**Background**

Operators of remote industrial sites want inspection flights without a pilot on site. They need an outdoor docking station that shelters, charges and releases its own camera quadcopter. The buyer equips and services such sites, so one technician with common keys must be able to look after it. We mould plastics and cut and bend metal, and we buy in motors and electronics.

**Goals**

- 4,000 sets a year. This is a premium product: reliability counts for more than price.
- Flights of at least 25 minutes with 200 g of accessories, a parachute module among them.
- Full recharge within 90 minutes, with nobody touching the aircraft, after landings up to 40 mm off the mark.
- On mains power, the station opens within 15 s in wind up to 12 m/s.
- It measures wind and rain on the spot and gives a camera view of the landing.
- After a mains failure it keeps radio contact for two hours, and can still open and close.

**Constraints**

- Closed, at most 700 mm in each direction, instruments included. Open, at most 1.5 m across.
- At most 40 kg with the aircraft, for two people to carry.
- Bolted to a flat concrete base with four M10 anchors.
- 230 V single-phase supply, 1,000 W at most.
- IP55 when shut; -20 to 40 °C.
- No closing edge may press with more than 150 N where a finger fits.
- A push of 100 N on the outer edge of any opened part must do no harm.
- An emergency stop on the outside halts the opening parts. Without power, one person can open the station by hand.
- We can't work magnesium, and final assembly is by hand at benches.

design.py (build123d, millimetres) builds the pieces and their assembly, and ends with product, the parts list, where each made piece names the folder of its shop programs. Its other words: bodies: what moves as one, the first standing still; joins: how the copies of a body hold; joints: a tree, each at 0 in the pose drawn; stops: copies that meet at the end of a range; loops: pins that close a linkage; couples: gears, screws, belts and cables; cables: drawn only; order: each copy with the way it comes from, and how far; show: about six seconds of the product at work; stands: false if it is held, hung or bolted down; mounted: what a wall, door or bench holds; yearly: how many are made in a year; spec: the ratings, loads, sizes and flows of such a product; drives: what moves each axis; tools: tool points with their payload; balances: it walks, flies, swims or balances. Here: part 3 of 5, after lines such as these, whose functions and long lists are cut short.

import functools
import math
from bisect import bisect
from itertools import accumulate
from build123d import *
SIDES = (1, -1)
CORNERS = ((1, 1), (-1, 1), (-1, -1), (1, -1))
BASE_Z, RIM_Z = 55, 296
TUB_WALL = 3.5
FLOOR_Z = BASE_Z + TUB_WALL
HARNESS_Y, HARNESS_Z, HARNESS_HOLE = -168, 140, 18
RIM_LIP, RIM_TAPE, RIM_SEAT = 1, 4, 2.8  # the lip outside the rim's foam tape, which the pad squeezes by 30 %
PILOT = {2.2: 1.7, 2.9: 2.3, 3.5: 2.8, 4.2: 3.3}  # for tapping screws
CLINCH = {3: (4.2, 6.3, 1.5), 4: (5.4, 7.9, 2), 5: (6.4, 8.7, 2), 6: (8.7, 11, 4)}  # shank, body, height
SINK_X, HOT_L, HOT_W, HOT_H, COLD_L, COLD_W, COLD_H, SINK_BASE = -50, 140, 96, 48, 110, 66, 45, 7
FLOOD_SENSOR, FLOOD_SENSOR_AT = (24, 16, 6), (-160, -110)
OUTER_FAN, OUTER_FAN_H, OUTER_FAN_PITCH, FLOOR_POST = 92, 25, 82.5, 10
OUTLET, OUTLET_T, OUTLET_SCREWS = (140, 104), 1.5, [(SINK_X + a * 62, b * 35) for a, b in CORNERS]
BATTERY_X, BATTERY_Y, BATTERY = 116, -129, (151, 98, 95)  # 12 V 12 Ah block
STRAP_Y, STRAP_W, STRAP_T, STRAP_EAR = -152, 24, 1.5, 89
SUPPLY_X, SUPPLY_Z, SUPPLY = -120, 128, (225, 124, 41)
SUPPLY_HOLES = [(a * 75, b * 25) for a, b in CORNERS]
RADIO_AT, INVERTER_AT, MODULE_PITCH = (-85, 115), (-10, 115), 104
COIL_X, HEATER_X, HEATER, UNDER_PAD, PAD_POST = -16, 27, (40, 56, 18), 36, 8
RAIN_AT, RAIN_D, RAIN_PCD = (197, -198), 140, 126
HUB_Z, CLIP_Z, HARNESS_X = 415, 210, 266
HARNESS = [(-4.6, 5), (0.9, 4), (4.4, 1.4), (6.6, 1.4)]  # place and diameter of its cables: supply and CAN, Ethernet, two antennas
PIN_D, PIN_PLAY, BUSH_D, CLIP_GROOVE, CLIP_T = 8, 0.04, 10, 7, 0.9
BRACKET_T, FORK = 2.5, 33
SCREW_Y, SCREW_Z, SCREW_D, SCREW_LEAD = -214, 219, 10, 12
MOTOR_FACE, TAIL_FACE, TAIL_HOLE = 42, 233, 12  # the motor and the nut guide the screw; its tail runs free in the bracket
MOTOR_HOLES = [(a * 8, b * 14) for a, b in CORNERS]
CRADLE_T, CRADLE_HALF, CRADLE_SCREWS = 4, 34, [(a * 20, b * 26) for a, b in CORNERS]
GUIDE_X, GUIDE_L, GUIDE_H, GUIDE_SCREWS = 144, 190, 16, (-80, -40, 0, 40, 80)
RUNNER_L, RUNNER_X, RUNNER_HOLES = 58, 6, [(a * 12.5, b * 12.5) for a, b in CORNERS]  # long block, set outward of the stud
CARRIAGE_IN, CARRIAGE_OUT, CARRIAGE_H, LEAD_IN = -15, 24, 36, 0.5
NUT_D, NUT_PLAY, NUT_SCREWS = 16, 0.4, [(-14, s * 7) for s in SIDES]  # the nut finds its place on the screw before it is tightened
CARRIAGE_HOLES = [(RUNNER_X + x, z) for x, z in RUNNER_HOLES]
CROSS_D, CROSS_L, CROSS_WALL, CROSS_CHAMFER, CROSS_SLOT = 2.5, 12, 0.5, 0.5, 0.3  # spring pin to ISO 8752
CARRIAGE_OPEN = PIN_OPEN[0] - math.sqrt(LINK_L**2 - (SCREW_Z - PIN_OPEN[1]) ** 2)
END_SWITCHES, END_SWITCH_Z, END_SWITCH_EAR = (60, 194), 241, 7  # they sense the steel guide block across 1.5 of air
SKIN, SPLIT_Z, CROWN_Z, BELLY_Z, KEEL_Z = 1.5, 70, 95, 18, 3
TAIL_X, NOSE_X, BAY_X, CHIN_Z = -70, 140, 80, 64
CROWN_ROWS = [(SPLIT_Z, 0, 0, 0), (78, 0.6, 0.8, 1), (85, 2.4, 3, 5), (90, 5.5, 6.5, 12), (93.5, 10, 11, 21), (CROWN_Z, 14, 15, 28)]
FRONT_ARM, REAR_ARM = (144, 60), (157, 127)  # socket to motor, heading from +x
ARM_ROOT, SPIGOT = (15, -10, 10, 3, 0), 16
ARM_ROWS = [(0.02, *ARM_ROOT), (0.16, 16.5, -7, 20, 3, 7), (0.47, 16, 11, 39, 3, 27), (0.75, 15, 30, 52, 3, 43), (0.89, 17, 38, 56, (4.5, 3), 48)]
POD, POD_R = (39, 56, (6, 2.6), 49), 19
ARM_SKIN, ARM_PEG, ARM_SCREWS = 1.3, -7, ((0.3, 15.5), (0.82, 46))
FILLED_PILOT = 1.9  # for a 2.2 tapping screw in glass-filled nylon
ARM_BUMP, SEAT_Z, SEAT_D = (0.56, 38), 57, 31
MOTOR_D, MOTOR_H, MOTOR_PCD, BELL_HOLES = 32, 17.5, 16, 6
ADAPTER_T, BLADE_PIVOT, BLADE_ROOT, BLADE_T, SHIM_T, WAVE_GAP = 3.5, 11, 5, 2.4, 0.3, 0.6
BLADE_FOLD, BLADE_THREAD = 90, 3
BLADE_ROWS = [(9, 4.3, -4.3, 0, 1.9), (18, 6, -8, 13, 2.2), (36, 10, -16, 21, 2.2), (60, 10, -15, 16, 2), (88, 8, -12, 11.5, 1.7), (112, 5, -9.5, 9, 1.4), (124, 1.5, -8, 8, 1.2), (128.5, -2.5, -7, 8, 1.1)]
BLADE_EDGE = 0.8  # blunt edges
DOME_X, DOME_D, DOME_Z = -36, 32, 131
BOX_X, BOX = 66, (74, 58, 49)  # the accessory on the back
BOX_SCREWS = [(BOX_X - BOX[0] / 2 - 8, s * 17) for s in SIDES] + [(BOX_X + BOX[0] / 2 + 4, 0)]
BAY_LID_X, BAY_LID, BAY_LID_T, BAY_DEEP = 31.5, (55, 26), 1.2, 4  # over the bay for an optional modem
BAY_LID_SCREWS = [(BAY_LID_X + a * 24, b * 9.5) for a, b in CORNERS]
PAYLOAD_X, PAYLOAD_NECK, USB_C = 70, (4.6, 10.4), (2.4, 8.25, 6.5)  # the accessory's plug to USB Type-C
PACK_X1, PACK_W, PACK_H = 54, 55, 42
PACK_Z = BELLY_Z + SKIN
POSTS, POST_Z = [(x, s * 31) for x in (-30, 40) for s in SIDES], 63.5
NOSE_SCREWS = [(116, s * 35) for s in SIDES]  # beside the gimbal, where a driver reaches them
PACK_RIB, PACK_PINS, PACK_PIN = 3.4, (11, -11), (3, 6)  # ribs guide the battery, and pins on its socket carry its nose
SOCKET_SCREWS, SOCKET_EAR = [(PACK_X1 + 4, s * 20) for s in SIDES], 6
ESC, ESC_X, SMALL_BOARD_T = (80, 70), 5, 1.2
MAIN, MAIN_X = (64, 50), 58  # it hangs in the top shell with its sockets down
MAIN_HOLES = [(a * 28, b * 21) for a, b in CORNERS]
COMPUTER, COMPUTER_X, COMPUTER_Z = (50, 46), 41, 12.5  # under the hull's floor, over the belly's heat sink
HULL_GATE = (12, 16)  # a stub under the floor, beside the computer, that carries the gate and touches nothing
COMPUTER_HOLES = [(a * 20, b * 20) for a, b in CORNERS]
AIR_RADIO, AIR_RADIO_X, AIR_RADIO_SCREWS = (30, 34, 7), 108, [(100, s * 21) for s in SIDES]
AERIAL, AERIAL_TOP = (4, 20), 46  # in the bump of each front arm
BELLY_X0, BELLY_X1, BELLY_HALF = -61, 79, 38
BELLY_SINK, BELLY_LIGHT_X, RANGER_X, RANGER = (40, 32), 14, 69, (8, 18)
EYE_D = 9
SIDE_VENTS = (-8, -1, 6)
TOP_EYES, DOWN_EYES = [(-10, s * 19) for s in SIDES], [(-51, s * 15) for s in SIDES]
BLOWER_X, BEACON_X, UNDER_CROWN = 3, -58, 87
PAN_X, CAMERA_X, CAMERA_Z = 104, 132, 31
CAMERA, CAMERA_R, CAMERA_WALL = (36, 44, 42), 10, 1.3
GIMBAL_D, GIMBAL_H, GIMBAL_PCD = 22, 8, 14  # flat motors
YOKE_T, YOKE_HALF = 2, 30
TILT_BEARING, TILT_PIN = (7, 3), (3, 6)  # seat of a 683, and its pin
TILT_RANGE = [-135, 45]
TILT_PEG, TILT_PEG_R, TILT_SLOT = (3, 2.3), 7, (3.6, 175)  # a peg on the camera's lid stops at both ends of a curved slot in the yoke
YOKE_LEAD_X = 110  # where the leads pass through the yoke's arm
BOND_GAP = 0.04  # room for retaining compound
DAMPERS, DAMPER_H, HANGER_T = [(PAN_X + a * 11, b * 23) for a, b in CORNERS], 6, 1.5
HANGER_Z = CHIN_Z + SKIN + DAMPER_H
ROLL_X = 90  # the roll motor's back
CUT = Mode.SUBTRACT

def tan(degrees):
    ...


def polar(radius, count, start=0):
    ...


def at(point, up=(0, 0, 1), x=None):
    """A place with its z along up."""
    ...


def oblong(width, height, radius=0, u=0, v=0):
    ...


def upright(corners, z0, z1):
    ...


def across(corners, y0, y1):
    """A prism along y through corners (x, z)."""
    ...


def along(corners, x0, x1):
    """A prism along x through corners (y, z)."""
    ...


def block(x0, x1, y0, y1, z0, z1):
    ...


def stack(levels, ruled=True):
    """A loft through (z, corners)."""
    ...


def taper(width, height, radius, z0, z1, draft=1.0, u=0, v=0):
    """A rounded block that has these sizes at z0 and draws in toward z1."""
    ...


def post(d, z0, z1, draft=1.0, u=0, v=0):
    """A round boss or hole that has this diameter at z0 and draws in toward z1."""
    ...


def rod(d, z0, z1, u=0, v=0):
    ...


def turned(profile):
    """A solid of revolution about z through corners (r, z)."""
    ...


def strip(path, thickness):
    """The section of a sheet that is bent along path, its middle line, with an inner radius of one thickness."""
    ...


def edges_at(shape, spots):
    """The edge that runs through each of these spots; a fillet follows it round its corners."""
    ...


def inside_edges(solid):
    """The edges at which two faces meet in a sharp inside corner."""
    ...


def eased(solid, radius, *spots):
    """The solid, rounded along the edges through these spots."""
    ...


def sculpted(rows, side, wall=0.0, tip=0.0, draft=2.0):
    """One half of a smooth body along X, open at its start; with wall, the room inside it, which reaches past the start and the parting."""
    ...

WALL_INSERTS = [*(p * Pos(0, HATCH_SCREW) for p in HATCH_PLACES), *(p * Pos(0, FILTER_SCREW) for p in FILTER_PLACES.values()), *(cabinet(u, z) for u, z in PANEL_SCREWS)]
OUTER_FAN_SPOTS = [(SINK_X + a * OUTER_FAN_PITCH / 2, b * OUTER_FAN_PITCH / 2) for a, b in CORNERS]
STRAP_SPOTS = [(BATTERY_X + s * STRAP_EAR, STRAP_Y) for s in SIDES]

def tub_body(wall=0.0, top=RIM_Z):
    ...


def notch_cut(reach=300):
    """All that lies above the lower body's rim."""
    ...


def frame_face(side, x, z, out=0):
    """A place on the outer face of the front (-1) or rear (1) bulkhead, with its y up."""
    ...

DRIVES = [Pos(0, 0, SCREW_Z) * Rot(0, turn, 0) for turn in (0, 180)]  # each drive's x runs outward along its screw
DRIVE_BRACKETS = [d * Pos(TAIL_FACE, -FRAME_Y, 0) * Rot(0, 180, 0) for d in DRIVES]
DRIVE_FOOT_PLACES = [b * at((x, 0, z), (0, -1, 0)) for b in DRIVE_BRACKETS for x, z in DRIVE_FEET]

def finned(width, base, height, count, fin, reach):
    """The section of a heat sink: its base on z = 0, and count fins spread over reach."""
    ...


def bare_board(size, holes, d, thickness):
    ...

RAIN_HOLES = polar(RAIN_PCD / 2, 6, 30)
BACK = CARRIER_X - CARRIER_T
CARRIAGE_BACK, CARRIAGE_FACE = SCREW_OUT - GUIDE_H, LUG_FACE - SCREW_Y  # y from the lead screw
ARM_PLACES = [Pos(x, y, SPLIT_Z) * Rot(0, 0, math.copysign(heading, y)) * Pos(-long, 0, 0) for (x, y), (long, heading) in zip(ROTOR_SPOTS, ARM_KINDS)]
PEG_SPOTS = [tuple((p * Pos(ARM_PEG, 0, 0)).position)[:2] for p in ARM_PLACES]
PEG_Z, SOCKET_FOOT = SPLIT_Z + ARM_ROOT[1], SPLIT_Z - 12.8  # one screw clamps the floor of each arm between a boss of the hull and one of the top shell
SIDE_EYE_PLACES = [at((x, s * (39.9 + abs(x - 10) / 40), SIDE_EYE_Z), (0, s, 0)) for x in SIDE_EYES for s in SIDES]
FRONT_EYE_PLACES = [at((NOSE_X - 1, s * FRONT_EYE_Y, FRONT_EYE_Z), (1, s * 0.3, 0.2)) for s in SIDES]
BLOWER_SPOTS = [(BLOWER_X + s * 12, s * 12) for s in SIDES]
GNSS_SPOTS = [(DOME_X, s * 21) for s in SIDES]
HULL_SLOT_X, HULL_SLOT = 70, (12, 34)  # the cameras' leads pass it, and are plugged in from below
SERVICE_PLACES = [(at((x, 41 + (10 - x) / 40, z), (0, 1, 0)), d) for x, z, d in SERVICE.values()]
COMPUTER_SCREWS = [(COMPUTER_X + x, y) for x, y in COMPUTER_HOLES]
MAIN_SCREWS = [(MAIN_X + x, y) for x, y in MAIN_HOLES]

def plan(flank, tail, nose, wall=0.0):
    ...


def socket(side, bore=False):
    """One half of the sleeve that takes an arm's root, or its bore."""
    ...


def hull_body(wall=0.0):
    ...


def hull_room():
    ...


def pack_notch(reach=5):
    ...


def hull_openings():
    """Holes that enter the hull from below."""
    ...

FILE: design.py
def make_hull():
    with BuildPart() as hull:
        add([hull_body(), *(p * socket(-1) for p in ARM_PLACES)])
        fillet(inside_edges(hull.solid()), SKIN / 2)
        add([hull_room(), *(p * socket(-1, True) for p in ARM_PLACES)], mode=CUT)
        add([post(5.6, SOCKET_FOOT + 1.8, end, 2, *p) for p in PEG_SPOTS for end in (SOCKET_FOOT, PEG_Z)])
        add([post(5, PACK_Z - 0.5, POST_Z, 0.6, *p) for p in POSTS])
        add([post(PACK_RIB, PACK_Z - 0.5, PACK_Z + PACK_H - 6, 0.6, x, math.copysign((PACK_W + PACK_RIB) / 2 + 0.3, y)) for x, y in POSTS])
        add([post(5, PACK_Z - 0.5, PACK_Z + SOCKET_EAR, 1, *p) for p in SOCKET_SCREWS])
        add([post(4.8, BELLY_Z + 0.5, COMPUTER_Z, 1, *p) for p in [*COMPUTER_SCREWS, (COMPUTER_X, 0), HULL_GATE]])  # the middle one backs the computer against its thermal pad
        add([post(PILOT[2.2], POST_Z, POST_Z - 7, 0.5, *p) for p in POSTS] + [post(PILOT[2.2], PACK_Z + SOCKET_EAR, PACK_Z, 0.5, *p) for p in SOCKET_SCREWS], mode=CUT)
        add([pack_notch(), *hull_openings(), upright(oblong(*HULL_SLOT, 3, HULL_SLOT_X), BELLY_Z, PACK_Z)], mode=CUT)
        add([p * rod(EYE_D + 0.1, 1, -4) for p in SIDE_EYE_PLACES] + [p * rod(d + 0.1, 1, -4) for p, d in SERVICE_PLACES], mode=CUT)
    return hull.part


@functools.cache
def crown_body(wall=0.0):
    sunk = lambda z: ((z - SPLIT_Z) / (CROWN_Z - SPLIT_Z)) ** 2
    shell = stack([(z - wall * sunk(z), plan(*less, wall * (1 - 0.7 * sunk(z)))) for z, *less in CROWN_ROWS], False)
    dome = turned([(0, CROWN_Z - 3), (DOME_D / 2 - wall, CROWN_Z - 3), (DOME_D / 2 - 2.5 - wall, DOME_Z - wall, 4 - wall), (0, DOME_Z - wall)])
    return shell + Pos(DOME_X, 0, 0) * dome


def modem_bay(wall=0.0):
    wide, floor = BAY_LID[1] - 10 + 2 * wall, CROWN_Z - BAY_DEEP - wall
    return eased(taper(BAY_LID[0] - 14 + 2 * wall, wide, 3 + wall, CROWN_Z - wall / 2, floor, 2, BAY_LID_X), SKIN / 2 + wall, (BAY_LID_X, wide / 2, floor))


def crown_openings():
    """Pockets and holes that enter the top shell from above."""
    holes = [post(PILOT[2.2], CROWN_Z, CROWN_Z - 6, 0.5, *p) for p in BOX_SCREWS + BAY_LID_SCREWS]
    return holes + [modem_bay(), taper(PAYLOAD_NECK[0] + 0.3, PAYLOAD_NECK[1] + 0.3, 2, CROWN_Z, CROWN_Z - SKIN, 2, PAYLOAD_X)]


def crown_vents():
    slot = lambda u: [(u - 2.2, SPLIT_Z - 1), (u + 2.2, SPLIT_Z - 1), (u + 1.8, SPLIT_Z + 10), (u - 1.8, SPLIT_Z + 10)]
    return [along(slot(y), TAIL_X - 2, TAIL_X + 6) for y in range(-21, 22, 7)] + [across(slot(x), s * 41 - 4, s * 41 + 4) for x in SIDE_VENTS for s in SIDES]


def crown_moulding():
    hung = [(p, UNDER_CROWN, CROWN_Z - 1) for p in BLOWER_SPOTS + GNSS_SPOTS + MAIN_SCREWS + AIR_RADIO_SCREWS] + [(p, PEG_Z + ARM_SKIN, SPLIT_Z + 10.9) for p in PEG_SPOTS]
    with BuildPart() as shell:
        add([crown_body(), *(p * socket(1) for p in ARM_PLACES)])
        fillet(inside_edges(shell.solid()), SKIN / 2)
        nose = [post(4.6, SPLIT_Z, CROWN_Z, -1, *p) for p in NOSE_SCREWS]
        add([crown_body(SKIN).cut(*nose), *(p * socket(1, True) for p in ARM_PLACES)], mode=CUT)
        add(modem_bay(SKIN))
        fillet(edges_at(shell, [(BAY_LID_X, BAY_LID[1] / 2 - 3.5, CROWN_Z - SKIN)]), SKIN / 2)
        add([post(4.6, low, high, -1, *p) for p, low, high in hung] + [post(4.6, SPLIT_Z, CHIN_Z + SKIN, 1, *p) for p in NOSE_SCREWS])
        add([post(4.6, CROWN_Z - 7.2, CROWN_Z - 1, -1, *p) for p in BOX_SCREWS + BAY_LID_SCREWS])
        add([post(PILOT[2.2], low, low + 6.3, 0.5, *p) for p, low, *_ in hung + [(p, CHIN_Z + SKIN) for p in NOSE_SCREWS]], mode=CUT)
        add(crown_vents() + crown_openings(), mode=CUT)
        add([rod(d, CROWN_Z + 1, CROWN_Z - 5, *p) for p, d in [((BEACON_X, 0), 6.1), *((p, EYE_D + 0.1) for p in TOP_EYES)]], mode=CUT)
    return shell.part


def make_top_shell():
    with BuildPart() as shell:
        add(crown_moulding())
        add([p * rod(EYE_D + 0.1, 2, -5) for p in FRONT_EYE_PLACES], mode=CUT)
    return shell.part


def make_bay_lid():
    with BuildPart() as lid:
        add(taper(*BAY_LID, 3, 0, BAY_LID_T, 10))
        add([rod(2.4, 0, BAY_LID_T, x - BAY_LID_X, y) for x, y in BAY_LID_SCREWS], mode=CUT)
    return lid.part


def belly_body(wall=0.0):
    long, x = BELLY_X1 - BELLY_X0 - 2 * wall, (BELLY_X0 + BELLY_X1) / 2
    return stack([(z, oblong(long - 2 * less, 2 * (BELLY_HALF - wall - less), 11 - wall - less, x)) for z, less in ((KEEL_Z + wall, 3 - wall / 2), (KEEL_Z + 3 + wall / 2, 0.6), (BELLY_Z, 0))])


def belly_wells():
    return [post(5.2, KEEL_Z, BELLY_Z - SKIN, 1, *p) for p in POSTS]


def make_belly_tray():
    floor = KEEL_Z + SKIN
    with BuildPart() as tray:
        add(belly_body())
        add(belly_body(SKIN), mode=CUT)
        fillet(inside_edges(tray.solid()), SKIN / 2)
        add([post(7.6, floor - 0.3, BELLY_Z, 1, *p) for p in POSTS])
        add([*belly_wells(), *(rod(2.4, BELLY_Z - SKIN, BELLY_Z, *p) for p in POSTS)], mode=CUT)
        add([rod(6.1, KEEL_Z, floor, BELLY_LIGHT_X), taper(RANGER[0] + 0.3, RANGER[1] + 0.3, 2, floor, KEEL_Z, 2, RANGER_X)], mode=CUT)
        add([upright(oblong(BELLY_SINK[0] + 0.6, BELLY_SINK[1] + 1, 0.3, COMPUTER_X), KEEL_Z, floor), *(rod(EYE_D + 0.1, KEEL_Z, floor, *p) for p in DOWN_EYES)], mode=CUT)
    return tray.part


BELLY_SECTION = finned(BELLY_SINK[1] + 6, 3.5, 7, 9, 1.5, BELLY_SINK[1] - 2)


def make_belly_sink():
    with BuildPart() as sink:
        add(along(BELLY_SECTION, -BELLY_SINK[0] / 2, BELLY_SINK[0] / 2))
    return sink.part


def make_motor_board():
    return bare_board(ESC, [(x - ESC_X, y) for x, y in POSTS], 2.4, SMALL_BOARD_T)


def make_flight_board():
    return bare_board(MAIN, MAIN_HOLES, 2.4, SMALL_BOARD_T)


def arm_rows(long):
    rows = [(-2 * SPIGOT, *ARM_ROOT), *((share * long, *rest) for share, *rest in ARM_ROWS), (long + POD_R, POD_R, *POD)]
    return [(x, -half, half, *rest) for x, half, *rest in rows]


@functools.cache
def arm_body(long, side, wall=0.0):
    return sculpted(arm_rows(long), side, wall, POD_R).split(Plane.YZ.offset(-SPIGOT - wall))


def arm_bump(long, wall=0.0):
    r, z = 10.5 - wall, ARM_BUMP[1]
    return Pos(ARM_BUMP[0] * long, 0, 0) * turned([(0, z - 1 - 2 * wall), (r + 0.3, z - 1 - 2 * wall), (r - 0.3, z + r, r - 1.5), (0, z + r)])


MOTOR_SCREWS = polar(MOTOR_PCD / 2, 3)


def arm_top(long, aerial=False):
    bosses = [post(4.6, z, z + 14, -1, share * long) for share, z in ARM_SCREWS] + [post(SEAT_D - 7, SEAT_Z - 3.5, SEAT_Z, -10, long)]
    with BuildPart() as arm:
        add([arm_body(long, 1), arm_bump(long), post(SEAT_D, SEAT_Z - 1.9, SEAT_Z, 10, long)])
        fillet([e for e in inside_edges(arm.solid()) if e.center().Z > ARM_BUMP[1]], ARM_SKIN / 2)
        add([eased(arm_body(long, 1, ARM_SKIN).cut(*bosses).solid(), ARM_SKIN / 2, (long + SEAT_D / 2 - 3, 0, SEAT_Z - 2)), arm_bump(long, ARM_SKIN)], mode=CUT)
        if aerial:
            add(post(AERIAL[0] + 2.6, ARM_BUMP[1] + 2, AERIAL_TOP + 1.6, -1, ARM_BUMP[0] * long))
            add(post(AERIAL[0] + 0.2, ARM_BUMP[1] + 2, AERIAL_TOP, 0.5, ARM_BUMP[0] * long), mode=CUT)
        add([post(FILLED_PILOT, z, z + 6, 0.5, share * long) for share, z in ARM_SCREWS] + [rod(5.5, 0, 12, ARM_PEG)], mode=CUT)
        add([rod(d, SEAT_Z - 4, SEAT_Z + 1, long + x, y) for (x, y), d in [((0, 0), 6), ((-8.5, 0), 4.6), *((p, 2.2) for p in MOTOR_SCREWS)]], mode=CUT)
    return arm.part


def arm_wells(long):
    return [post(5.2, z - 19, z - SKIN, 1, share * long) for share, z in ARM_SCREWS]


def arm_bottom(long):
    sleeves = [post(7.2, z, z - 19, -1, share * long) for share, z in ARM_SCREWS]
    with BuildPart() as arm:
        add([arm_body(long, -1), taper(5, 20, 2.2, 19.5, 14.5, 6, ARM_BUMP[0] * long)])  # with its wear pad
        add(arm_body(long, -1, ARM_SKIN).cut(*sleeves), mode=CUT)
        add([*arm_wells(long), *(rod(2.4, z - 2, z + 1, share * long) for share, z in ARM_SCREWS)], mode=CUT)
        add([rod(2.4, -12, 0, ARM_PEG), rod(6.1, POD[0] - 1, POD[0] + 4, long + 4)], mode=CUT)
    return arm.part


def make_front_arm_top():
    return arm_top(FRONT_ARM[0], True)


def make_front_arm_bottom():
    return arm_bottom(FRONT_ARM[0])


def make_rear_arm_top():
    return arm_top(REAR_ARM[0])


def make_rear_arm_bottom():
    return arm_bottom(REAR_ARM[0])


HUB_HALF, HUB_H = BLADE_PIVOT - BLADE_ROOT - 0.2, 5


def adapter_casting():
    with BuildPart() as casting:
        add([taper(2 * BLADE_PIVOT + 12, 13, 6, 0, ADAPTER_T, 3), taper(2 * HUB_HALF + 0.2, 20, 2, 0, HUB_H, 1.5)])
        add(taper(2 * HUB_HALF - 3, 5.6, 1.5, HUB_H, 2, 5), mode=CUT)
    return casting.part


def make_blade_adapter():
    with BuildPart() as adapter:
        add(adapter_casting())
        add([rod(3, 0, ADAPTER_T, s * BLADE_PIVOT) for s in SIDES] + [rod(2.7, 0, HUB_H, 0, s * BELL_HOLES) for s in SIDES], mode=CUT)
    return adapter.part

def blade_line(row, hand):
    """Leading edge, crest and trailing edge of the middle line of a blade section."""
    x, lead, trail, pitch, _ = row
    z = lambda y: BLADE_T / 2 + y * tan(pitch)
    return [Vector(x, hand * y, z(y) + camber) for y, camber in ((lead, 0), ((lead + trail) / 2, (lead - trail) * min(pitch, 10) / 250), (trail, 0))]


def blade_section(row, hand):
    lead, crest, trail = blade_line(row, hand)
    edge, half = Vector(0, 0, BLADE_EDGE / 2), Vector(0, 0, row[4] / 2)
    return Wire([Edge.make_spline([lead + edge, crest + half, trail + edge]), Edge.make_line(trail + edge, trail - edge), Edge.make_spline([trail - edge, crest - half, lead - edge]), Edge.make_line(lead - edge, lead + edge)])


def blade(hand):
    with BuildPart() as wing:
        with BuildSketch():
            with Locations((3.5, 0)):
                SlotOverall(7 + 2 * BLADE_ROOT, 2 * BLADE_ROOT)
            with Locations((6, 0)):
                RectangleRounded(10, 2 * BLADE_ROOT, 1)
        extrude(amount=BLADE_T)
        add(Solid.make_loft([blade_section(row, hand) for row in BLADE_ROWS]))
        add(rod(4.1, 0, BLADE_T), mode=CUT)
    return wing.part


def make_ccw_blade():
    return blade(1)


def make_cw_blade():
    return blade(-1)



GIMBAL_SCREWS = [(0, s * GIMBAL_PCD / 2) for s in SIDES]
PAN_Z, YOKE_X = HANGER_Z - GIMBAL_H, ROLL_X + GIMBAL_H
PAN_MOTOR, ROLL_MOTOR = at((PAN_X, 0, HANGER_Z), (0, 0, -1), (1, 0, 0)), at((ROLL_X, 0, CAMERA_Z), (1, 0, 0), (0, 0, 1))
TILT_MOTOR = at((CAMERA_X, -YOKE_HALF, CAMERA_Z), (0, 1, 0), (1, 0, 0))
CASE = TILT_MOTOR * Pos(0, 0, GIMBAL_H)  # the camera's case: x forward, y down, z to the left
CASE_DEEP, CASE_FLOOR, LID_T, LID_SCREWS = CAMERA[1] - 1.5, 2, 1.5, [(-12.8, s * 16.2) for s in SIDES]
HUB_END = YOKE_HALF - CAMERA[1] / 2 + LID_T - 0.5
YOKE_LEAD = TILT_MOTOR * Pos(YOKE_LEAD_X - CAMERA_X, 0)


def motor_holes(place, z):
    return [place * rod(d, z - 3, z + 3, *p) for p, d in [((0, 0), 4), *((p, 1.8) for p in GIMBAL_SCREWS)]]


def make_gimbal_hanger():
    with BuildPart() as hanger:
        add(upright(oblong(33, 57, 5, PAN_X), HANGER_Z, HANGER_Z + HANGER_T))
        add([*motor_holes(PAN_MOTOR, 0), *(rod(4, HANGER_Z - 1, HANGER_Z + 3, *p) for p in DAMPERS)], mode=CUT)
    return hanger.part


def make_pan_arm():
    t, r = YOKE_T, GIMBAL_D / 2
    with BuildPart() as arm:
        add(across(strip([(PAN_X, PAN_Z - t / 2), (ROLL_X - t / 2, PAN_Z - t / 2), (ROLL_X - t / 2, CAMERA_Z)], t), -r, r))
        add([PAN_MOTOR * rod(2 * r, GIMBAL_H, GIMBAL_H + t), ROLL_MOTOR * rod(2 * r, 0, -t)])
        add([*motor_holes(PAN_MOTOR, GIMBAL_H), *motor_holes(ROLL_MOTOR, 0)], mode=CUT)
    return arm.part


def make_roll_yoke():
    t, r, y = YOKE_T, GIMBAL_D / 2, YOKE_HALF + YOKE_T / 2
    with BuildPart() as yoke:
        add(upright(strip([(CAMERA_X, -y), (YOKE_X + t / 2, -y), (YOKE_X + t / 2, y), (CAMERA_X, y)], t), CAMERA_Z - r, CAMERA_Z + r))
        add([TILT_MOTOR * rod(2 * r, z, z + t) for z in (-t, 2 * YOKE_HALF)])
        add([*motor_holes(ROLL_MOTOR, GIMBAL_H), *motor_holes(TILT_MOTOR, 0), TILT_MOTOR * rod(TILT_PIN[0] + BOND_GAP, 2 * YOKE_HALF - 1, 2 * YOKE_HALF + 3)], mode=CUT)
        add(YOKE_LEAD * rod(4, -t, 0), mode=CUT)
        wide, arc = TILT_SLOT
        with BuildSketch(Plane(TILT_MOTOR).offset(2 * YOKE_HALF)):
            SlotArc(Edge.make_circle(TILT_PEG_R, start_angle=-arc / 2, end_angle=arc / 2), wide)
        extrude(amount=t, mode=CUT)
    return yoke.part


def case_body(wall=0.0):
    return taper(CAMERA[0] - 2 * wall, CAMERA[2] - 2 * wall, CAMERA_R - wall, CASE_DEEP, CASE_FLOOR * bool(wall), 1.5)


def case_window(reach=20):
    return along([(-14, CASE_FLOOR), (14, CASE_FLOOR), (15, CASE_DEEP), (-15, CASE_DEEP)], 8, reach)


def case_casting():
    with BuildPart() as casting:
        add(case_body())
        add([case_body(CAMERA_WALL).cut(*(post(4.8, CASE_DEEP, 0, -1.5, x, y) for x, y in LID_SCREWS)), case_window()], mode=CUT)
    return casting.part


def make_camera_case():
    with BuildPart() as case:
        add(case_casting())
        add(motor_holes(Pos(), 0), mode=CUT)
        add([rod(1.9, CASE_DEEP, CASE_DEEP - 6.5, x, y) for x, y in LID_SCREWS], mode=CUT)
    return case.part


def lid_hollow():
    return turned([(4.8, 0), (8.7, 0), (8.3, HUB_END - 1.5), (5.2, HUB_END - 1.5)])


def lid_casting():
    with BuildPart() as casting:
        add([taper(CAMERA[0], CAMERA[2], CAMERA_R, 0, LID_T, 5), post(20.6, 0, HUB_END, 3)])
        add(Rot(0, 0, sum(TILT_RANGE) / 2) * post(TILT_PEG[0], HUB_END, HUB_END + TILT_PEG[1], 3, TILT_PEG_R))
        add([lid_hollow(), post(5.8, 0, HUB_END, 3)], mode=CUT)
    return casting.part


def make_camera_lid():
    with BuildPart() as lid:
        add(lid_casting())
        add(rod(TILT_BEARING[0] + BOND_GAP, HUB_END, HUB_END - TILT_BEARING[1]), mode=CUT)
        add([rod(2.4, 0, LID_T, x, y) for x, y in LID_SCREWS], mode=CUT)
    return lid.part


# Standard parts, to their sizes


def shaped(profile):
    with BuildPart() as part:
        add(turned(profile))
    return part.part


def ring(bore, outside, z0, z1):
    return shaped([(bore / 2, z0), (outside / 2, z0), (outside / 2, z1), (bore / 2, z1)])


def screw(d, long, head, key, point=0.0):
    """A screw with its head's outline, and a hexagon socket of that key or else a cross recess."""
    top, tip = max(z for _, z in head), [(d * 0.1, -long), (d / 2, point - long)] if point else [(d * 0.39, -long), (d / 2, d * 0.11 - long)]
    with BuildPart() as part:
        add(turned([(0, -long), *tip, *head, (0, top)]))
        with BuildSketch(Plane.XY.offset(top)):
            if key:
                RegularPolygon(key / 2, 6, major_radius=False)
            else:
                Rectangle(d, d / 5)
                Rectangle(d / 5, d)
        extrude(amount=-0.35 * d, mode=CUT)
    return part.part


def make_button_screw(d, long):
    across_head, key = {3: (5.7, 2), 4: (7.6, 2.5), 5: (9.5, 3), 6: (10.5, 4)}[d]
    return screw(d, long, [(d / 2, 0), (across_head / 2, 0), (across_head / 2, 0.08 * d), (0.43 * across_head, 0.27 * d), (0.42 * d, 0.55 * d)], key)


def make_cap_screw(d, long):
    across_head, key = {1.6: (3, 1.5), 2: (3.8, 1.5), 2.5: (4.5, 2), 3: (5.5, 2.5), 4: (7, 3)}[d]
    return screw(d, long, [(d / 2, 0), (across_head / 2, 0), (across_head / 2, 0.9 * d), (across_head / 2 - 0.1 * d, d)], key)


def make_sunk_screw():
    return screw(3, 40, [(1.5, -1.86), (3.36, 0)], 2)


def make_tapping_screw(d, long):
    return screw(d, long, [(d / 2, 0), (0.95 * d, 0), (0.95 * d, 0.48 * d), (0.63 * d, 0.83 * d)], 0, 0.8 * d)


def make_blade_screw():
    shoulder = SHIM_T + BLADE_T + WAVE_GAP
    return screw(3, shoulder + BLADE_THREAD, [(1.5, -shoulder), (2, -shoulder), (2, 0), (4.3, 0), (4.3, 1), (3.5, 1.7)], 2)


def make_clinch_nut(d):
    shank, outside, high = CLINCH[d]
    return shaped([(d / 2, -0.9), (shank / 2, -0.9), (shank / 2, 0), (outside / 2, 0), (outside / 2, high), (d / 2, high)])


def make_bush(bore, long):
    flange = bore + 7
    return shaped([(bore / 2, 1), (flange / 2, 1), (flange / 2, 0), (bore / 2 + 1, 0), (bore / 2 + 1, 1.8 - long), (bore / 2 + 0.7, 1 - long), (bore / 2, 1 - long)])


def make_clip():
    with BuildPart() as clip:
        add(ring(CLIP_GROOVE, 14, 0, CLIP_T))
        add(upright([(-2.9, 0), (2.9, 0), (2.9, -3.5), (4.5, -8), (-4.5, -8), (-2.9, -3.5)], 0, CLIP_T), mode=CUT)
    return clip.part


def make_dowel(d, long):
    return shaped([(0, 0), (0.4 * d, 0), (d / 2, 0.1 * d), (d / 2, long - 0.1 * d), (0.4 * d, long), (0, long)])


def make_cross_pin():
    with BuildPart() as pin:
        with Locations((0, 0, -CROSS_L / 2)):
            Cylinder(CROSS_D / 2, CROSS_L)
            chamfer(pin.edges().filter_by(GeomType.CIRCLE), CROSS_CHAMFER, 0.5 * CROSS_WALL)
            Cylinder(CROSS_D / 2 - CROSS_WALL, CROSS_L, mode=Mode.SUBTRACT)
        with Locations((0, -CROSS_D / 2, -CROSS_L / 2)):
            Box(CROSS_SLOT, CROSS_D, CROSS_L, mode=Mode.SUBTRACT)
    return pin.part


def make_grommet(hole, bore, panel):
    r = hole / 2
    return shaped([(bore / 2, 1.5), (r + 2, 1.5), (r + 2, 0), (r, 0), (r, -panel), (r + 1, -panel), (r, -panel - 1.5), (bore / 2, -panel - 1.5)])


def make_o_ring(bore, cord):
    with BuildPart() as seal:
        Torus((bore + cord) / 2, cord / 2)
    return seal.part


# Bought units of the station


def unit(solids, cuts=()):
    with BuildPart() as part:
        add(solids)
        if cuts:
            add(cuts, mode=CUT)
    return part.part


def plate(width, height, radius, z0, z1, u=0, v=0):
    return upright(oblong(width, height, radius, u, v), z0, z1)


def make_rim_gasket():
    """At its free height, in the middle of its gap."""
    low, high = (Pos(0, 0, (s * RIM_TAPE - RIM_SEAT) / 2) * notch_cut() for s in (-1, 1))
    return unit([tub_body(RIM_LIP, RIM_Z + 2) & low], [tub_body(TUB_WALL, RIM_Z + 3), high])


def make_harness_grommet():
    return unit([make_grommet(HARNESS_HOLE, 2, TUB_WALL), rod(4, -TUB_WALL - 1.5, 1.5)], [rod(d, -9, 9, u) for u, d in HARNESS])


def make_harness_clip():
    high = BACK - HARNESS_X
    return unit([plate(20, 20, 2, 0, 1.5), plate(18, 6, 0, 0, high + 4)], [at((u, 0, high), (0, 1, 0)) * rod(d, -4, 4) for u, d in HARNESS])


def make_gear_motor():
    can = at((0, -38, -16), (0, -1, 0)) * turned([(0, 0), (19, 0), (19, 58, 2), (7, 58), (7, 62), (0, 62)])
    lever = along([(-35, 0), (-46, 0), (-46, 34, 2), (-41, 34, 2), (-41, 4), (-35, 4)], -5, 5)
    return unit([plate(40, 58, 5, -32, 0, 0, -9), can, lever], [rod(11.7, -20, 0), *(rod(4, -7, 0, *p) for p in MOTOR_HOLES)])


CROSS_PIN = at((0, 0, 5.2), (0, 1, 0), (1, 0, 0))


def make_gear_motor_shaft():
    return unit([rod(11.5, -19.9, 8)], [rod(7, -4, 8), post(7 + 2 * LEAD_IN, 8, 8 - LEAD_IN, 45), CROSS_PIN * rod(CROSS_D, -7, 7)])


def make_lead_screw():
    r, tail = (SCREW_D - 0.04) / 2, TAIL_FACE + 3 - MOTOR_FACE
    return unit([turned([(0, -4), (3.5 - LEAD_IN, -4), (3.5, LEAD_IN - 4), (3.5, 8), (r, 8), (r, tail - 1), (r - 1, tail), (0, tail)])], [CROSS_PIN * rod(CROSS_D, -7, 7)])


def make_lead_nut():
    back, axis = CARRIAGE_IN, at((0, 0, 0), (1, 0, 0), (0, 1, 0))
    return unit([axis * rod(NUT_D - NUT_PLAY, back, back + 22), axis * plate(27, 22, 4, back - 3, back, -5)], [axis * rod(SCREW_D, -30, 30), *(axis * rod(3.4, -30, back, *p) for p in NUT_SCREWS)])


def make_guide_rail():
    return unit([plate(GUIDE_L, 15, 0, 0, 10)], [s for x in GUIDE_SCREWS for s in (rod(3.5, 0, 10, x), rod(6, 5.5, 10, x))] + [block(-99, 99, s * 7.5 - 1, s * 7.5 + 1, 6, 8) for s in SIDES])


def make_guide_block():
    return unit([plate(RUNNER_L, 32, 1, 4, GUIDE_H)], [along([(s * y, z) for s in SIDES for y, z in [(7.55, 3), (7.55, 6.05), (6.55, 6.05), (6.55, 7.95), (7.55, 7.95), (7.55, 10.3)][::s]], -30, 30), *(rod(3, GUIDE_H - 4.5, GUIDE_H, *p) for p in RUNNER_HOLES)])


def make_end_switch():
    return unit([plate(22, 9, 1, 0, 4), plate(6, 9, 0.5, 4, 14)], [rod(3.4, 0, 4, s * END_SWITCH_EAR) for s in SIDES])


def make_fan_frame(size, deep, pitch, hole):
    struts = [Rot(0, 0, turn) * plate(size - 1, 4, 0, 0, 2.5) for turn in (0, 90)]
    housing = plate(size, size, 4, 0, deep) - rod(size - 3.6, 0, deep)
    return unit([housing, *struts, rod(0.42 * size, 0, 2.5), rod(6, 0, deep - 4)], [rod(hole, 0, deep, a * pitch / 2, b * pitch / 2) for a, b in CORNERS])


def make_fan_rotor(size, deep):
    vane = along([(-0.08 * size, 3.5), (1.5 - 0.08 * size, 3.5), (0.08 * size, deep - 1), (0.08 * size - 1.5, deep - 1)], 0.17 * size, size / 2 - 3.8)
    return unit([rod(0.42 * size, 3, deep - 0.5), *(Rot(0, 0, k * 360 / 7) * vane for k in range(7))], [rod(6.1, 0, deep - 3.9)])


def battery_tabs(thickness=0.8):
    return [plate(6.3, thickness, 0, BATTERY[2], BATTERY[2] + 7, 10 - BATTERY[0] / 2, y) for y in (10, 36)]


def make_backup_battery():
    return unit([plate(*BATTERY[:2], 3, 0, BATTERY[2]), *battery_tabs()])


def make_battery_protector():
    return unit([plate(18, 44, 2, BATTERY[2], BATTERY[2] + 16, 10 - BATTERY[0] / 2, 23)], battery_tabs(0.75))


def make_power_supply():
    long, wide, high = SUPPLY
    body = [block(-long / 2, long / 2 - 17, -wide / 2, wide / 2, 0, high), plate(long, wide, 0, 0, 1.5), block(long / 2 - 17, long / 2, -45, 45, 0, high - 13)]
    vents = [plate(3, 80, 0, high - 1, high, x) for x in range(-10, 81, 10)] + [rod(60, high - 1, high, -70)]
    return unit(body, vents + [rod(4, 0, 6, *p) for p in SUPPLY_HOLES])


def make_din_rail():
    half = [(13.5, 0), (13.5, 6.5), (17.5, 6.5), (17.5, 7.5), (12.5, 7.5), (12.5, 1)]
    return unit([along([(-y, z) for y, z in half[::-1]] + half, -92, 92)], [rod(4.5, 0, 1, s * 75) for s in SIDES])


def make_switchgear(width, kind):
    half = [(17, 3.5), (41, 3.5), (41, 51.5), (22.5, 51.5), (22.5, 66)]
    back = [(17.5, 7.5), (17.5, 6.5), (17, 6.5)]
    body, w = along(back + half + [(-y, z) for y, z in (back + half)[::-1]], 0.2 - width / 2, width / 2 - 0.2), width - 5
    if kind == "switch":
        return unit([body, along([(-12, 66), (0, 66), (1, 75), (-4, 76)], -w / 2, w / 2)], [plate(6, 3, 0, 65, 66, 0, 8)])
    if kind == "service":  # open, close and pairing buttons, USB-C and USB-A sockets, four lamps
        return unit([body, plate(9, 7, 1, 66, 68, -2, 17), plate(9, 7, 1, 66, 68, -2, 9), rod(8, 66, 67.5, -2, 0)], [plate(3.2, 8.9, 1.5, 60, 66, -3, -10), plate(12.5, 5.1, 0, 57, 66, -2, -18.5), *(rod(2, 65, 66, 7, y) for y in (-6, -10, -14, -18))])
    return unit([body], [plate(w, 7, 0, 65, 66, 0, 12)])


def make_inlet():
    return unit([rod(20, -24, 0), plate(29, 32, 7, 0, 3), rod(23, 3, 14), rod(27, 14, 21), plate(10, 8, 2, 3, 19, 0, 16)])


def make_stop_body():
    return unit([rod(29.5, 0, 11), rod(22, -13, 0)], [rod(18.3, 5, 11)])


def make_stop_head():
    return shaped([(0, 10.2), (9, 10.2), (9, 20), (20, 20, 1.5), (20, 39, 9), (0, 39)])


def make_stop_contacts():
    return unit([plate(29.5, 29.5, 2, -19, -13), *(plate(9.7, 38, 0, -47, -19, s * 5) for s in SIDES)])


def make_module(width, long, high):
    """A cased electronic module on a foot with two screw holes."""
    return unit([plate(width, MODULE_PITCH + 12, 4, 0, 2), plate(width, long, 3, 2, high)], [rod(3.8, 0, 2, 0, s * MODULE_PITCH / 2) for s in SIDES] + [plate(2, long - 10, 0, high - 3, high, x) for x in range(-20, 21, 8)])


def make_charge_coil():
    return unit([plate(16, 2 * UNDER_PAD + 10, 5, -2, 0), rod(50, -2, PAD_POST - 0.2)], [rod(3.8, -2, 0, 0, s * UNDER_PAD) for s in SIDES])


def make_heater():
    long, wide, high = HEATER
    slots = [plate(3, wide - 10, 0, -high - 3, 0, x) for x in range(-15, 16, 5)]
    return unit([plate(16, 2 * UNDER_PAD + 10, 5, -2, 0), plate(16, wide, 0, -3, -2), plate(long, wide, 2, -high - 3, -3)], [rod(3.8, -2, 0, 0, s * UNDER_PAD) for s in SIDES] + slots)


def make_eye(d, deep):
    """A sealed camera or lamp in a round barrel, with its glass at z = 0."""
    return shaped([(0, -deep), (d / 2, -deep), (d / 2, 0.5), (0.38 * d, 0.5), (0.36 * d, 0.2), (0.2 * d, 0.9), (0, 1.1)])


def make_rain_gauge():
    return unit([turned([(0, 0), (RAIN_D / 2, 0), (RAIN_D / 2, 4), (54, 4), (50, 13, 12), (0, 18)]), rod(11, -8, 0)], [rod(3.8, 0, 4, *p) for p in RAIN_HOLES])


def make_wind_sensor():
    return unit([turned([(0, 0), (23, 0), (23, 11, 3), (7, 13), (0, 13)])], [rod(5.1, 4, 13), *(rod(3, 0, 5, 0, s * 11) for s in SIDES)])


def make_wind_cups():
    cup = at((39, 0, 26), (0, 1, 0)) * turned([(0, 22), (5, 21), (21, 0), (19.8, 0), (4.4, 19.8), (0, 20.8)])
    spoke = block(0, 19.5, 0, 3, 23.5, 28.5)
    return unit([rod(5, 4.1, 14), rod(13, 13.5, 34), *(Rot(0, 0, turn) * s for turn in (0, 120, 240) for s in (cup, spoke))])


def make_ring_terminal():
    return unit([rod(9, 0, 0.8), block(0, 16, -2.5, 2.5, 0, 0.8), block(8, 16, -2.5, 2.5, 0, 4)], [rod(4.3, 0, 1)])


# Bought units of the aircraft


def make_motor_base():
    return unit([rod(MOTOR_D - 3, 0, 3), rod(11, 0, MOTOR_H - 4)], [rod(4.1, 0, MOTOR_H), rod(4.6, 0, 3, -8.5), *(rod(2, 0, 3, *p) for p in MOTOR_SCREWS)])


def make_motor_windings():
    return unit([rod(26, 5, 12), rod(23.5, 3.6, 13.4)], [rod(11, 0, 20), *(Rot(0, 0, 30 * k) * block(7, 14, -0.5, 0.5, 0, 20) for k in range(12))])


def make_motor_bell():
    cup = turned([(0, 0.5), (2, 0.5), (2, 14), (13.3, 14), (13.3, 3.4), (MOTOR_D / 2, 3.4), (MOTOR_D / 2, MOTOR_H - 2), (MOTOR_D / 2 - 2, MOTOR_H), (0, MOTOR_H)])
    return unit([cup], [rod(2.5, 14, MOTOR_H, 0, s * BELL_HOLES) for s in SIDES] + [rod(3, 13, MOTOR_H, *p) for p in polar(11.6, 6)])


def make_gimbal_stator():
    return unit([rod(GIMBAL_D, 0, 2.6), rod(17, 0, 5)], [rod(4, 0, 9), *(rod(1.6, 0, 3, *p) for p in GIMBAL_SCREWS)])


def make_gimbal_rotor():
    return unit([rod(GIMBAL_D, 2.9, GIMBAL_H)], [rod(17.2, 0, 5.1), rod(4, 0, 9), *(rod(1.6, 5, GIMBAL_H, *p) for p in GIMBAL_SCREWS)])


def make_cable_bush():
    return shaped([(1.4, 0.5), (2.8, 0.5), (2.8, 0), (2, 0), (2, -YOKE_T), (1.4, -YOKE_T)])


def make_damper():
    top = DAMPER_H + HANGER_T
    half = [(2, -SKIN - 1.2), (3, -SKIN - 0.4), (3, -SKIN), (2, -SKIN), (2, 0), (3.2, 0), (4, DAMPER_H / 2, 3), (3.2, DAMPER_H), (2, DAMPER_H), (2, top), (3, top), (3, top + 0.4), (2, top + 1.2)]
    return shaped([(1, -SKIN - 1.2), *half, (1, top + 1.2)])


def make_camera():
    front = at((CAMERA[0] / 2 + 1, 0, CAMERA[1] / 2), (1, 0, 0), (0, 0, 1))  # x to the left, y up
    glass = [front * rod(17, -1.2, 0, 8.5, -3), front * rod(13, -1.2, 0, -10, -3), front * plate(15, 6, 1.5, -1.2, 0, 0, 9.5)]
    heads = [rod(3.6, 0, CASE_FLOOR + 2, *p) for p in GIMBAL_SCREWS] + [rod(6, 0, CASE_FLOOR + 0.6)]
    return unit([along([(-13.9, CASE_FLOOR), (13.9, CASE_FLOOR), (14.9, CASE_DEEP), (-14.9, CASE_DEEP)], -7, CAMERA[0] / 2 + 1)], glass + heads)


def make_flight_battery():
    cap = TAIL_X - 0.4
    buckles = [at((cap, s * 30, 40), (-1, 0, 0), (0, 1, 0)) * plate(20, 32, 9.5, 0, 8) for s in SIDES]
    barb = lambda x, s: [(x, s * 26), (x + 8, s * 26), (x + 2, s * (PACK_W / 2 + 1.9)), (x, s * (PACK_W / 2 + 1.9))]
    barbs = [stack([(48, barb(TAIL_X + 2.8, s)), (58, barb(TAIL_X + 2.2, s))]) for s in SIDES]
    ribs = [block(cap - 7, cap - 6, y - 1, y + 1, 22, 60) for y in (-16, -11, 11, 16)] + [block(cap - 7, cap - 6, -6, 6, 36, 48)]
    return unit([along(oblong(PACK_W, PACK_H, 3, 0, PACK_Z + PACK_H / 2), cap - 1, PACK_X1), along(oblong(58, 53, 6, 0, 41.5), cap - 7, cap), *buckles, *barbs], ribs + [Pos(PACK_X1, 0, PACK_Z) * pin for pin in pack_pins(0.1)])


def pack_pins(play=0.0):
    d, long = PACK_PIN
    return [at((0, y, 7), (-1, 0, 0)) * turned([(0, 0), (d / 2 + play, 0), (d / 2 + play, long - 1), (d / 4 + play, long + play), (0, long + play)]) for y in PACK_PINS]


def make_battery_socket():
    ears = [(x - PACK_X1, y) for x, y in SOCKET_SCREWS]
    return unit([plate(6, 30, 1, 0, 14, 3), plate(6, 47, 2, SOCKET_EAR, SOCKET_EAR + 1.5, ears[0][0]), *pack_pins()], [rod(2.4, 0, 14, *p) for p in ears])


def make_parachute():
    (long, wide, high), (thin, broad, deep) = BOX, USB_C
    ears = [plate(18, 7, 3, 0, 1.5, x - BOX_X + math.copysign(6, BOX_X - x), y) for x, y in BOX_SCREWS]
    body = [taper(long, wide, 8, 0, high - 9, 0.01), taper(long + 1, wide + 1, 8.5, high - 9, high, 15), block(-long / 2 - 4, 0, -24, -12, 10, high - 12)]
    over_lid = plate(BAY_LID[0] + 1, BAY_LID[1] + 0.6, 0, 0, 3.5, BAY_LID_X - BOX_X)
    return unit([*body, *ears, plate(thin, broad, 1.1, -deep, 0, PAYLOAD_X - BOX_X)], [over_lid, *(rod(2.4, 0, 2, x - BOX_X, y) for x, y in BOX_SCREWS)])


def make_payload_socket():
    thin, broad, deep = USB_C
    return unit([plate(*PAYLOAD_NECK, 2, -SKIN, 0), plate(12, 18, 1, -7.5, -SKIN)], [plate(thin + 0.16, broad + 0.09, 1.1, -deep - 0.2, 0)])


def make_air_radio():
    long, wide, high = AIR_RADIO
    ears = [(x - AIR_RADIO_X, y) for x, y in AIR_RADIO_SCREWS]
    return unit([plate(long, wide, 2, -high, 0), plate(7, 49, 3, -1.5, 0, ears[0][0])], [rod(2.4, -2, 0, *p) for p in ears])


def make_vision_computer():
    """Its heat spreader and its two rows of sockets look down."""
    rows = [plate(5, 34, 0.5, -4, -SMALL_BOARD_T, s * (COMPUTER[0] / 2 - 2.5)) for s in SIDES]
    return unit([plate(*COMPUTER, 2, -SMALL_BOARD_T, 0), plate(30, 30, 1, -2.5, -SMALL_BOARD_T), *rows], [rod(2.4, -2, 0, *p) for p in COMPUTER_HOLES])


def make_range_sensor():
    return unit([plate(*RANGER, 2, 0, SKIN), plate(RANGER[0] + 2, RANGER[1] + 3, 1, SKIN, 5)], [plate(5, 6, 1, 0, 0.4, 0, s * 4) for s in SIDES])


def make_gnss():
    return unit([plate(30, 48, 4, -1.5, 0), rod(21, 0, DOME_Z - UNDER_CROWN - 5)], [rod(2.4, -2, 0, x - DOME_X, y) for x, y in GNSS_SPOTS])


def make_blower():
    return unit([plate(30, 30, 3, -1.5, 0), rod(27, -7, 0), block(-15, 0, 0, 13.5, -7, 0)], [rod(18, -7, -5), *(rod(2.4, -2, 0, x - BLOWER_X, y) for x, y in BLOWER_SPOTS)])


# Where each copy sits, what it moves with, what it is joined to, and when it goes in

# Every screw in metal that turns or shakes (drives, hinges, rotors, gimbal) goes in with thread locker

COPIES, JOINS, ORDER = {}, [], []
BENCHES = [ORDER]
FLIP = Rot(180, 0, 0)


def way_of(place, way=(0, 0, 1)):
    return [round(v, 5) for v in (Location((0, 0, 0), place.orientation) * Pos(*way)).position]


def copy_of(name, body, place):
    COPIES.setdefault(name, []).append((body, place))
    return f"{name}-{len(COPIES[name])}"


def put(names, way, travel=40, beyond=None, **more):
    moves = {"path": [[travel * v for v in way], list(beyond)]} if beyond else {"from": list(way), "travel": travel}
    BENCHES[-1].append({"put": names, **moves, **more} if any("put" in step for step in BENCHES[-1]) else {"put": names})


def fit(name, body, places, way=(0, 0, 1), travel=40, join=None, **more):
    """Copies that come in along way, which is given in each one's own axes; join: (the other copy, how); beyond: a second move."""
    places, steps = places if isinstance(places, list) else [places], {}
    names = [copy_of(name, body, p) for p in places]
    for copy, place in zip(names, places):
        steps.setdefault(tuple(way_of(place, way)), []).append(copy)
    for way, some in steps.items():
        put(some, way, travel, **more)
    JOINS.extend([copy, *join] for copy in names if join)
    return names[0]


def fit_unit(parts, place, way=(0, 0, 1), travel=40):
    """The parts (name, body) of one bought unit, which go in together."""
    names = [copy_of(name, body, place) for name, body in parts]
    put(names, way_of(place, way), travel)
    return names


def begin():
    BENCHES.append([])


def finish(name, way, travel, **more):
    """Ends a group that was built aside, and puts it in."""
    ORDER.append({"group": name, "steps": BENCHES.pop()})
    put(["@" + name], way, travel, **more)


def spots(points, z, frame=Pos(), down=False):
    return [frame * Pos(x, y, z) * (FLIP if down else Pos()) for x, y in points]


def raised(places, by, down=False):
    return [p * Pos(0, 0, by) * (FLIP if down else Pos()) for p in places]


BELOW = (0, 0, -1)
SIDE_NAMES = ("right", "left")  # the +x and the -x cover


def build_body():
    tub = fit("Lower body", "station", Pos())
    fit("Insert M3", "station", WALL_INSERTS, travel=10, join=(tub, "press"))
    fit("Insert M3", "station", spots(OUTLET_SCREWS, BASE_Z, down=True), travel=10, join=(tub, "press"))
    battery = fit("Backup battery", "station", Pos(BATTERY_X, BATTERY_Y, FLOOR_Z), travel=260)
    fit("Battery protector", "station", Pos(BATTERY_X, BATTERY_Y, FLOOR_Z), join=(battery, "press"))  # its spring sockets grip the 6.3 push-on tabs
    fit("Battery strap", "station", Pos(BATTERY_X, STRAP_Y, FLOOR_Z), travel=260)
    fit("Tapping screw 4.2x13", "station", spots(STRAP_SPOTS, FLOOR_Z + FLOOR_POST + STRAP_T))
    fit("Air duct", "station", Pos(), travel=260, join=(tub, "glue"))
    fit("Flood sensor", "station", Pos(*FLOOD_SENSOR_AT, FLOOR_Z), travel=260, join=(tub, "glue"))
    begin()
    grille = fit("Fan grille", "station", Pos(SINK_X, 0, BASE_Z - OUTLET_T))
    fit("Clinch nut M4", "station", spots(OUTER_FAN_SPOTS, BASE_Z - OUTLET_T, down=True), travel=10, join=(grille, "press"))
    fit_unit([("Outer fan frame", "station"), ("Outer fan rotor", "outer fan")], Pos(SINK_X, 0, BASE_Z))
    fit("Cap screw M4x30", "station", spots(OUTER_FAN_SPOTS, BASE_Z + OUTER_FAN_H))
    finish("outer fan", BELOW, 35)
    fit("Button screw M3x6", "station", spots(OUTLET_SCREWS, BASE_Z - OUTLET_T, down=True))
    return tub


def build_drive(k):
    side, drive, name = SIDES[k], DRIVES[k], SIDE_NAMES[k]
    motor, slider = at((side * MOTOR_FACE, SCREW_Y, SCREW_Z), (side, 0, 0), (0, side, 0)), drive * Pos(CARRIAGE_OPEN, SCREW_Y, 0)
    turning, sliding = f"{name} screw", f"{name} carriage"
    runner = copy_of("Guide block", sliding, frame_face(-1, side * (CARRIAGE_OPEN + RUNNER_X), SCREW_Z))
    put([copy_of("Guide rail", "station", frame_face(-1, side * GUIDE_X, SCREW_Z)), runner], (0, -1, 0))
    heads = [frame_face(-1, side * (GUIDE_X + x), SCREW_Z, 5.5) for x in GUIDE_SCREWS]
    fit("Cap screw M3x10", "station", heads[:3])
    fit("Cap screw M3x10", "station", heads[3:], aside={runner: [-side * 80, 0, 0]})
    shaft = copy_of("Gear motor shaft", turning, motor)
    put([copy_of("Gear motor", "station", motor), shaft], (-side, 0, 0), 9, (0, -70, 0))
    fit("Button screw M4x10", "station", spots(MOTOR_HOLES, CRADLE_T, motor))
    begin()
    put([copy_of("Lead screw", turning, motor), copy_of("Lead nut", sliding, slider)], (side, 0, 0))
    carriage = fit("Carriage", sliding, slider, (1, 0, 0), 60)
    fit("Button screw M3x8", sliding, [slider * at((CARRIAGE_IN - 3, y, z), (-1, 0, 0)) for y, z in NUT_SCREWS], travel=12)
    fit("Link stud", sliding, slider * at((0, CARRIAGE_FACE, 0), (0, 1, 0)), BELOW, join=(carriage, "glue"))
    finish(f"{name} spindle", (side, 0, 0), 30, beyond=(0, -60, 0))
    fit("Cross pin", turning, motor * CROSS_PIN * Pos(0, 0, CROSS_L / 2), join=(shaft, "press"))
    fit("Drive bracket", "station", DRIVE_BRACKETS[k], (-1, 0, 0))
    fit("Button screw M4x8", "station", raised(DRIVE_FOOT_PLACES[2 * k:2 * k + 2], BRACKET_T))
    fit("Sunk screw M3x40", sliding, [slider * at((x, CARRIAGE_FACE, z), (0, -1, 0)) for x, z in CARRIAGE_HOLES], travel=50)
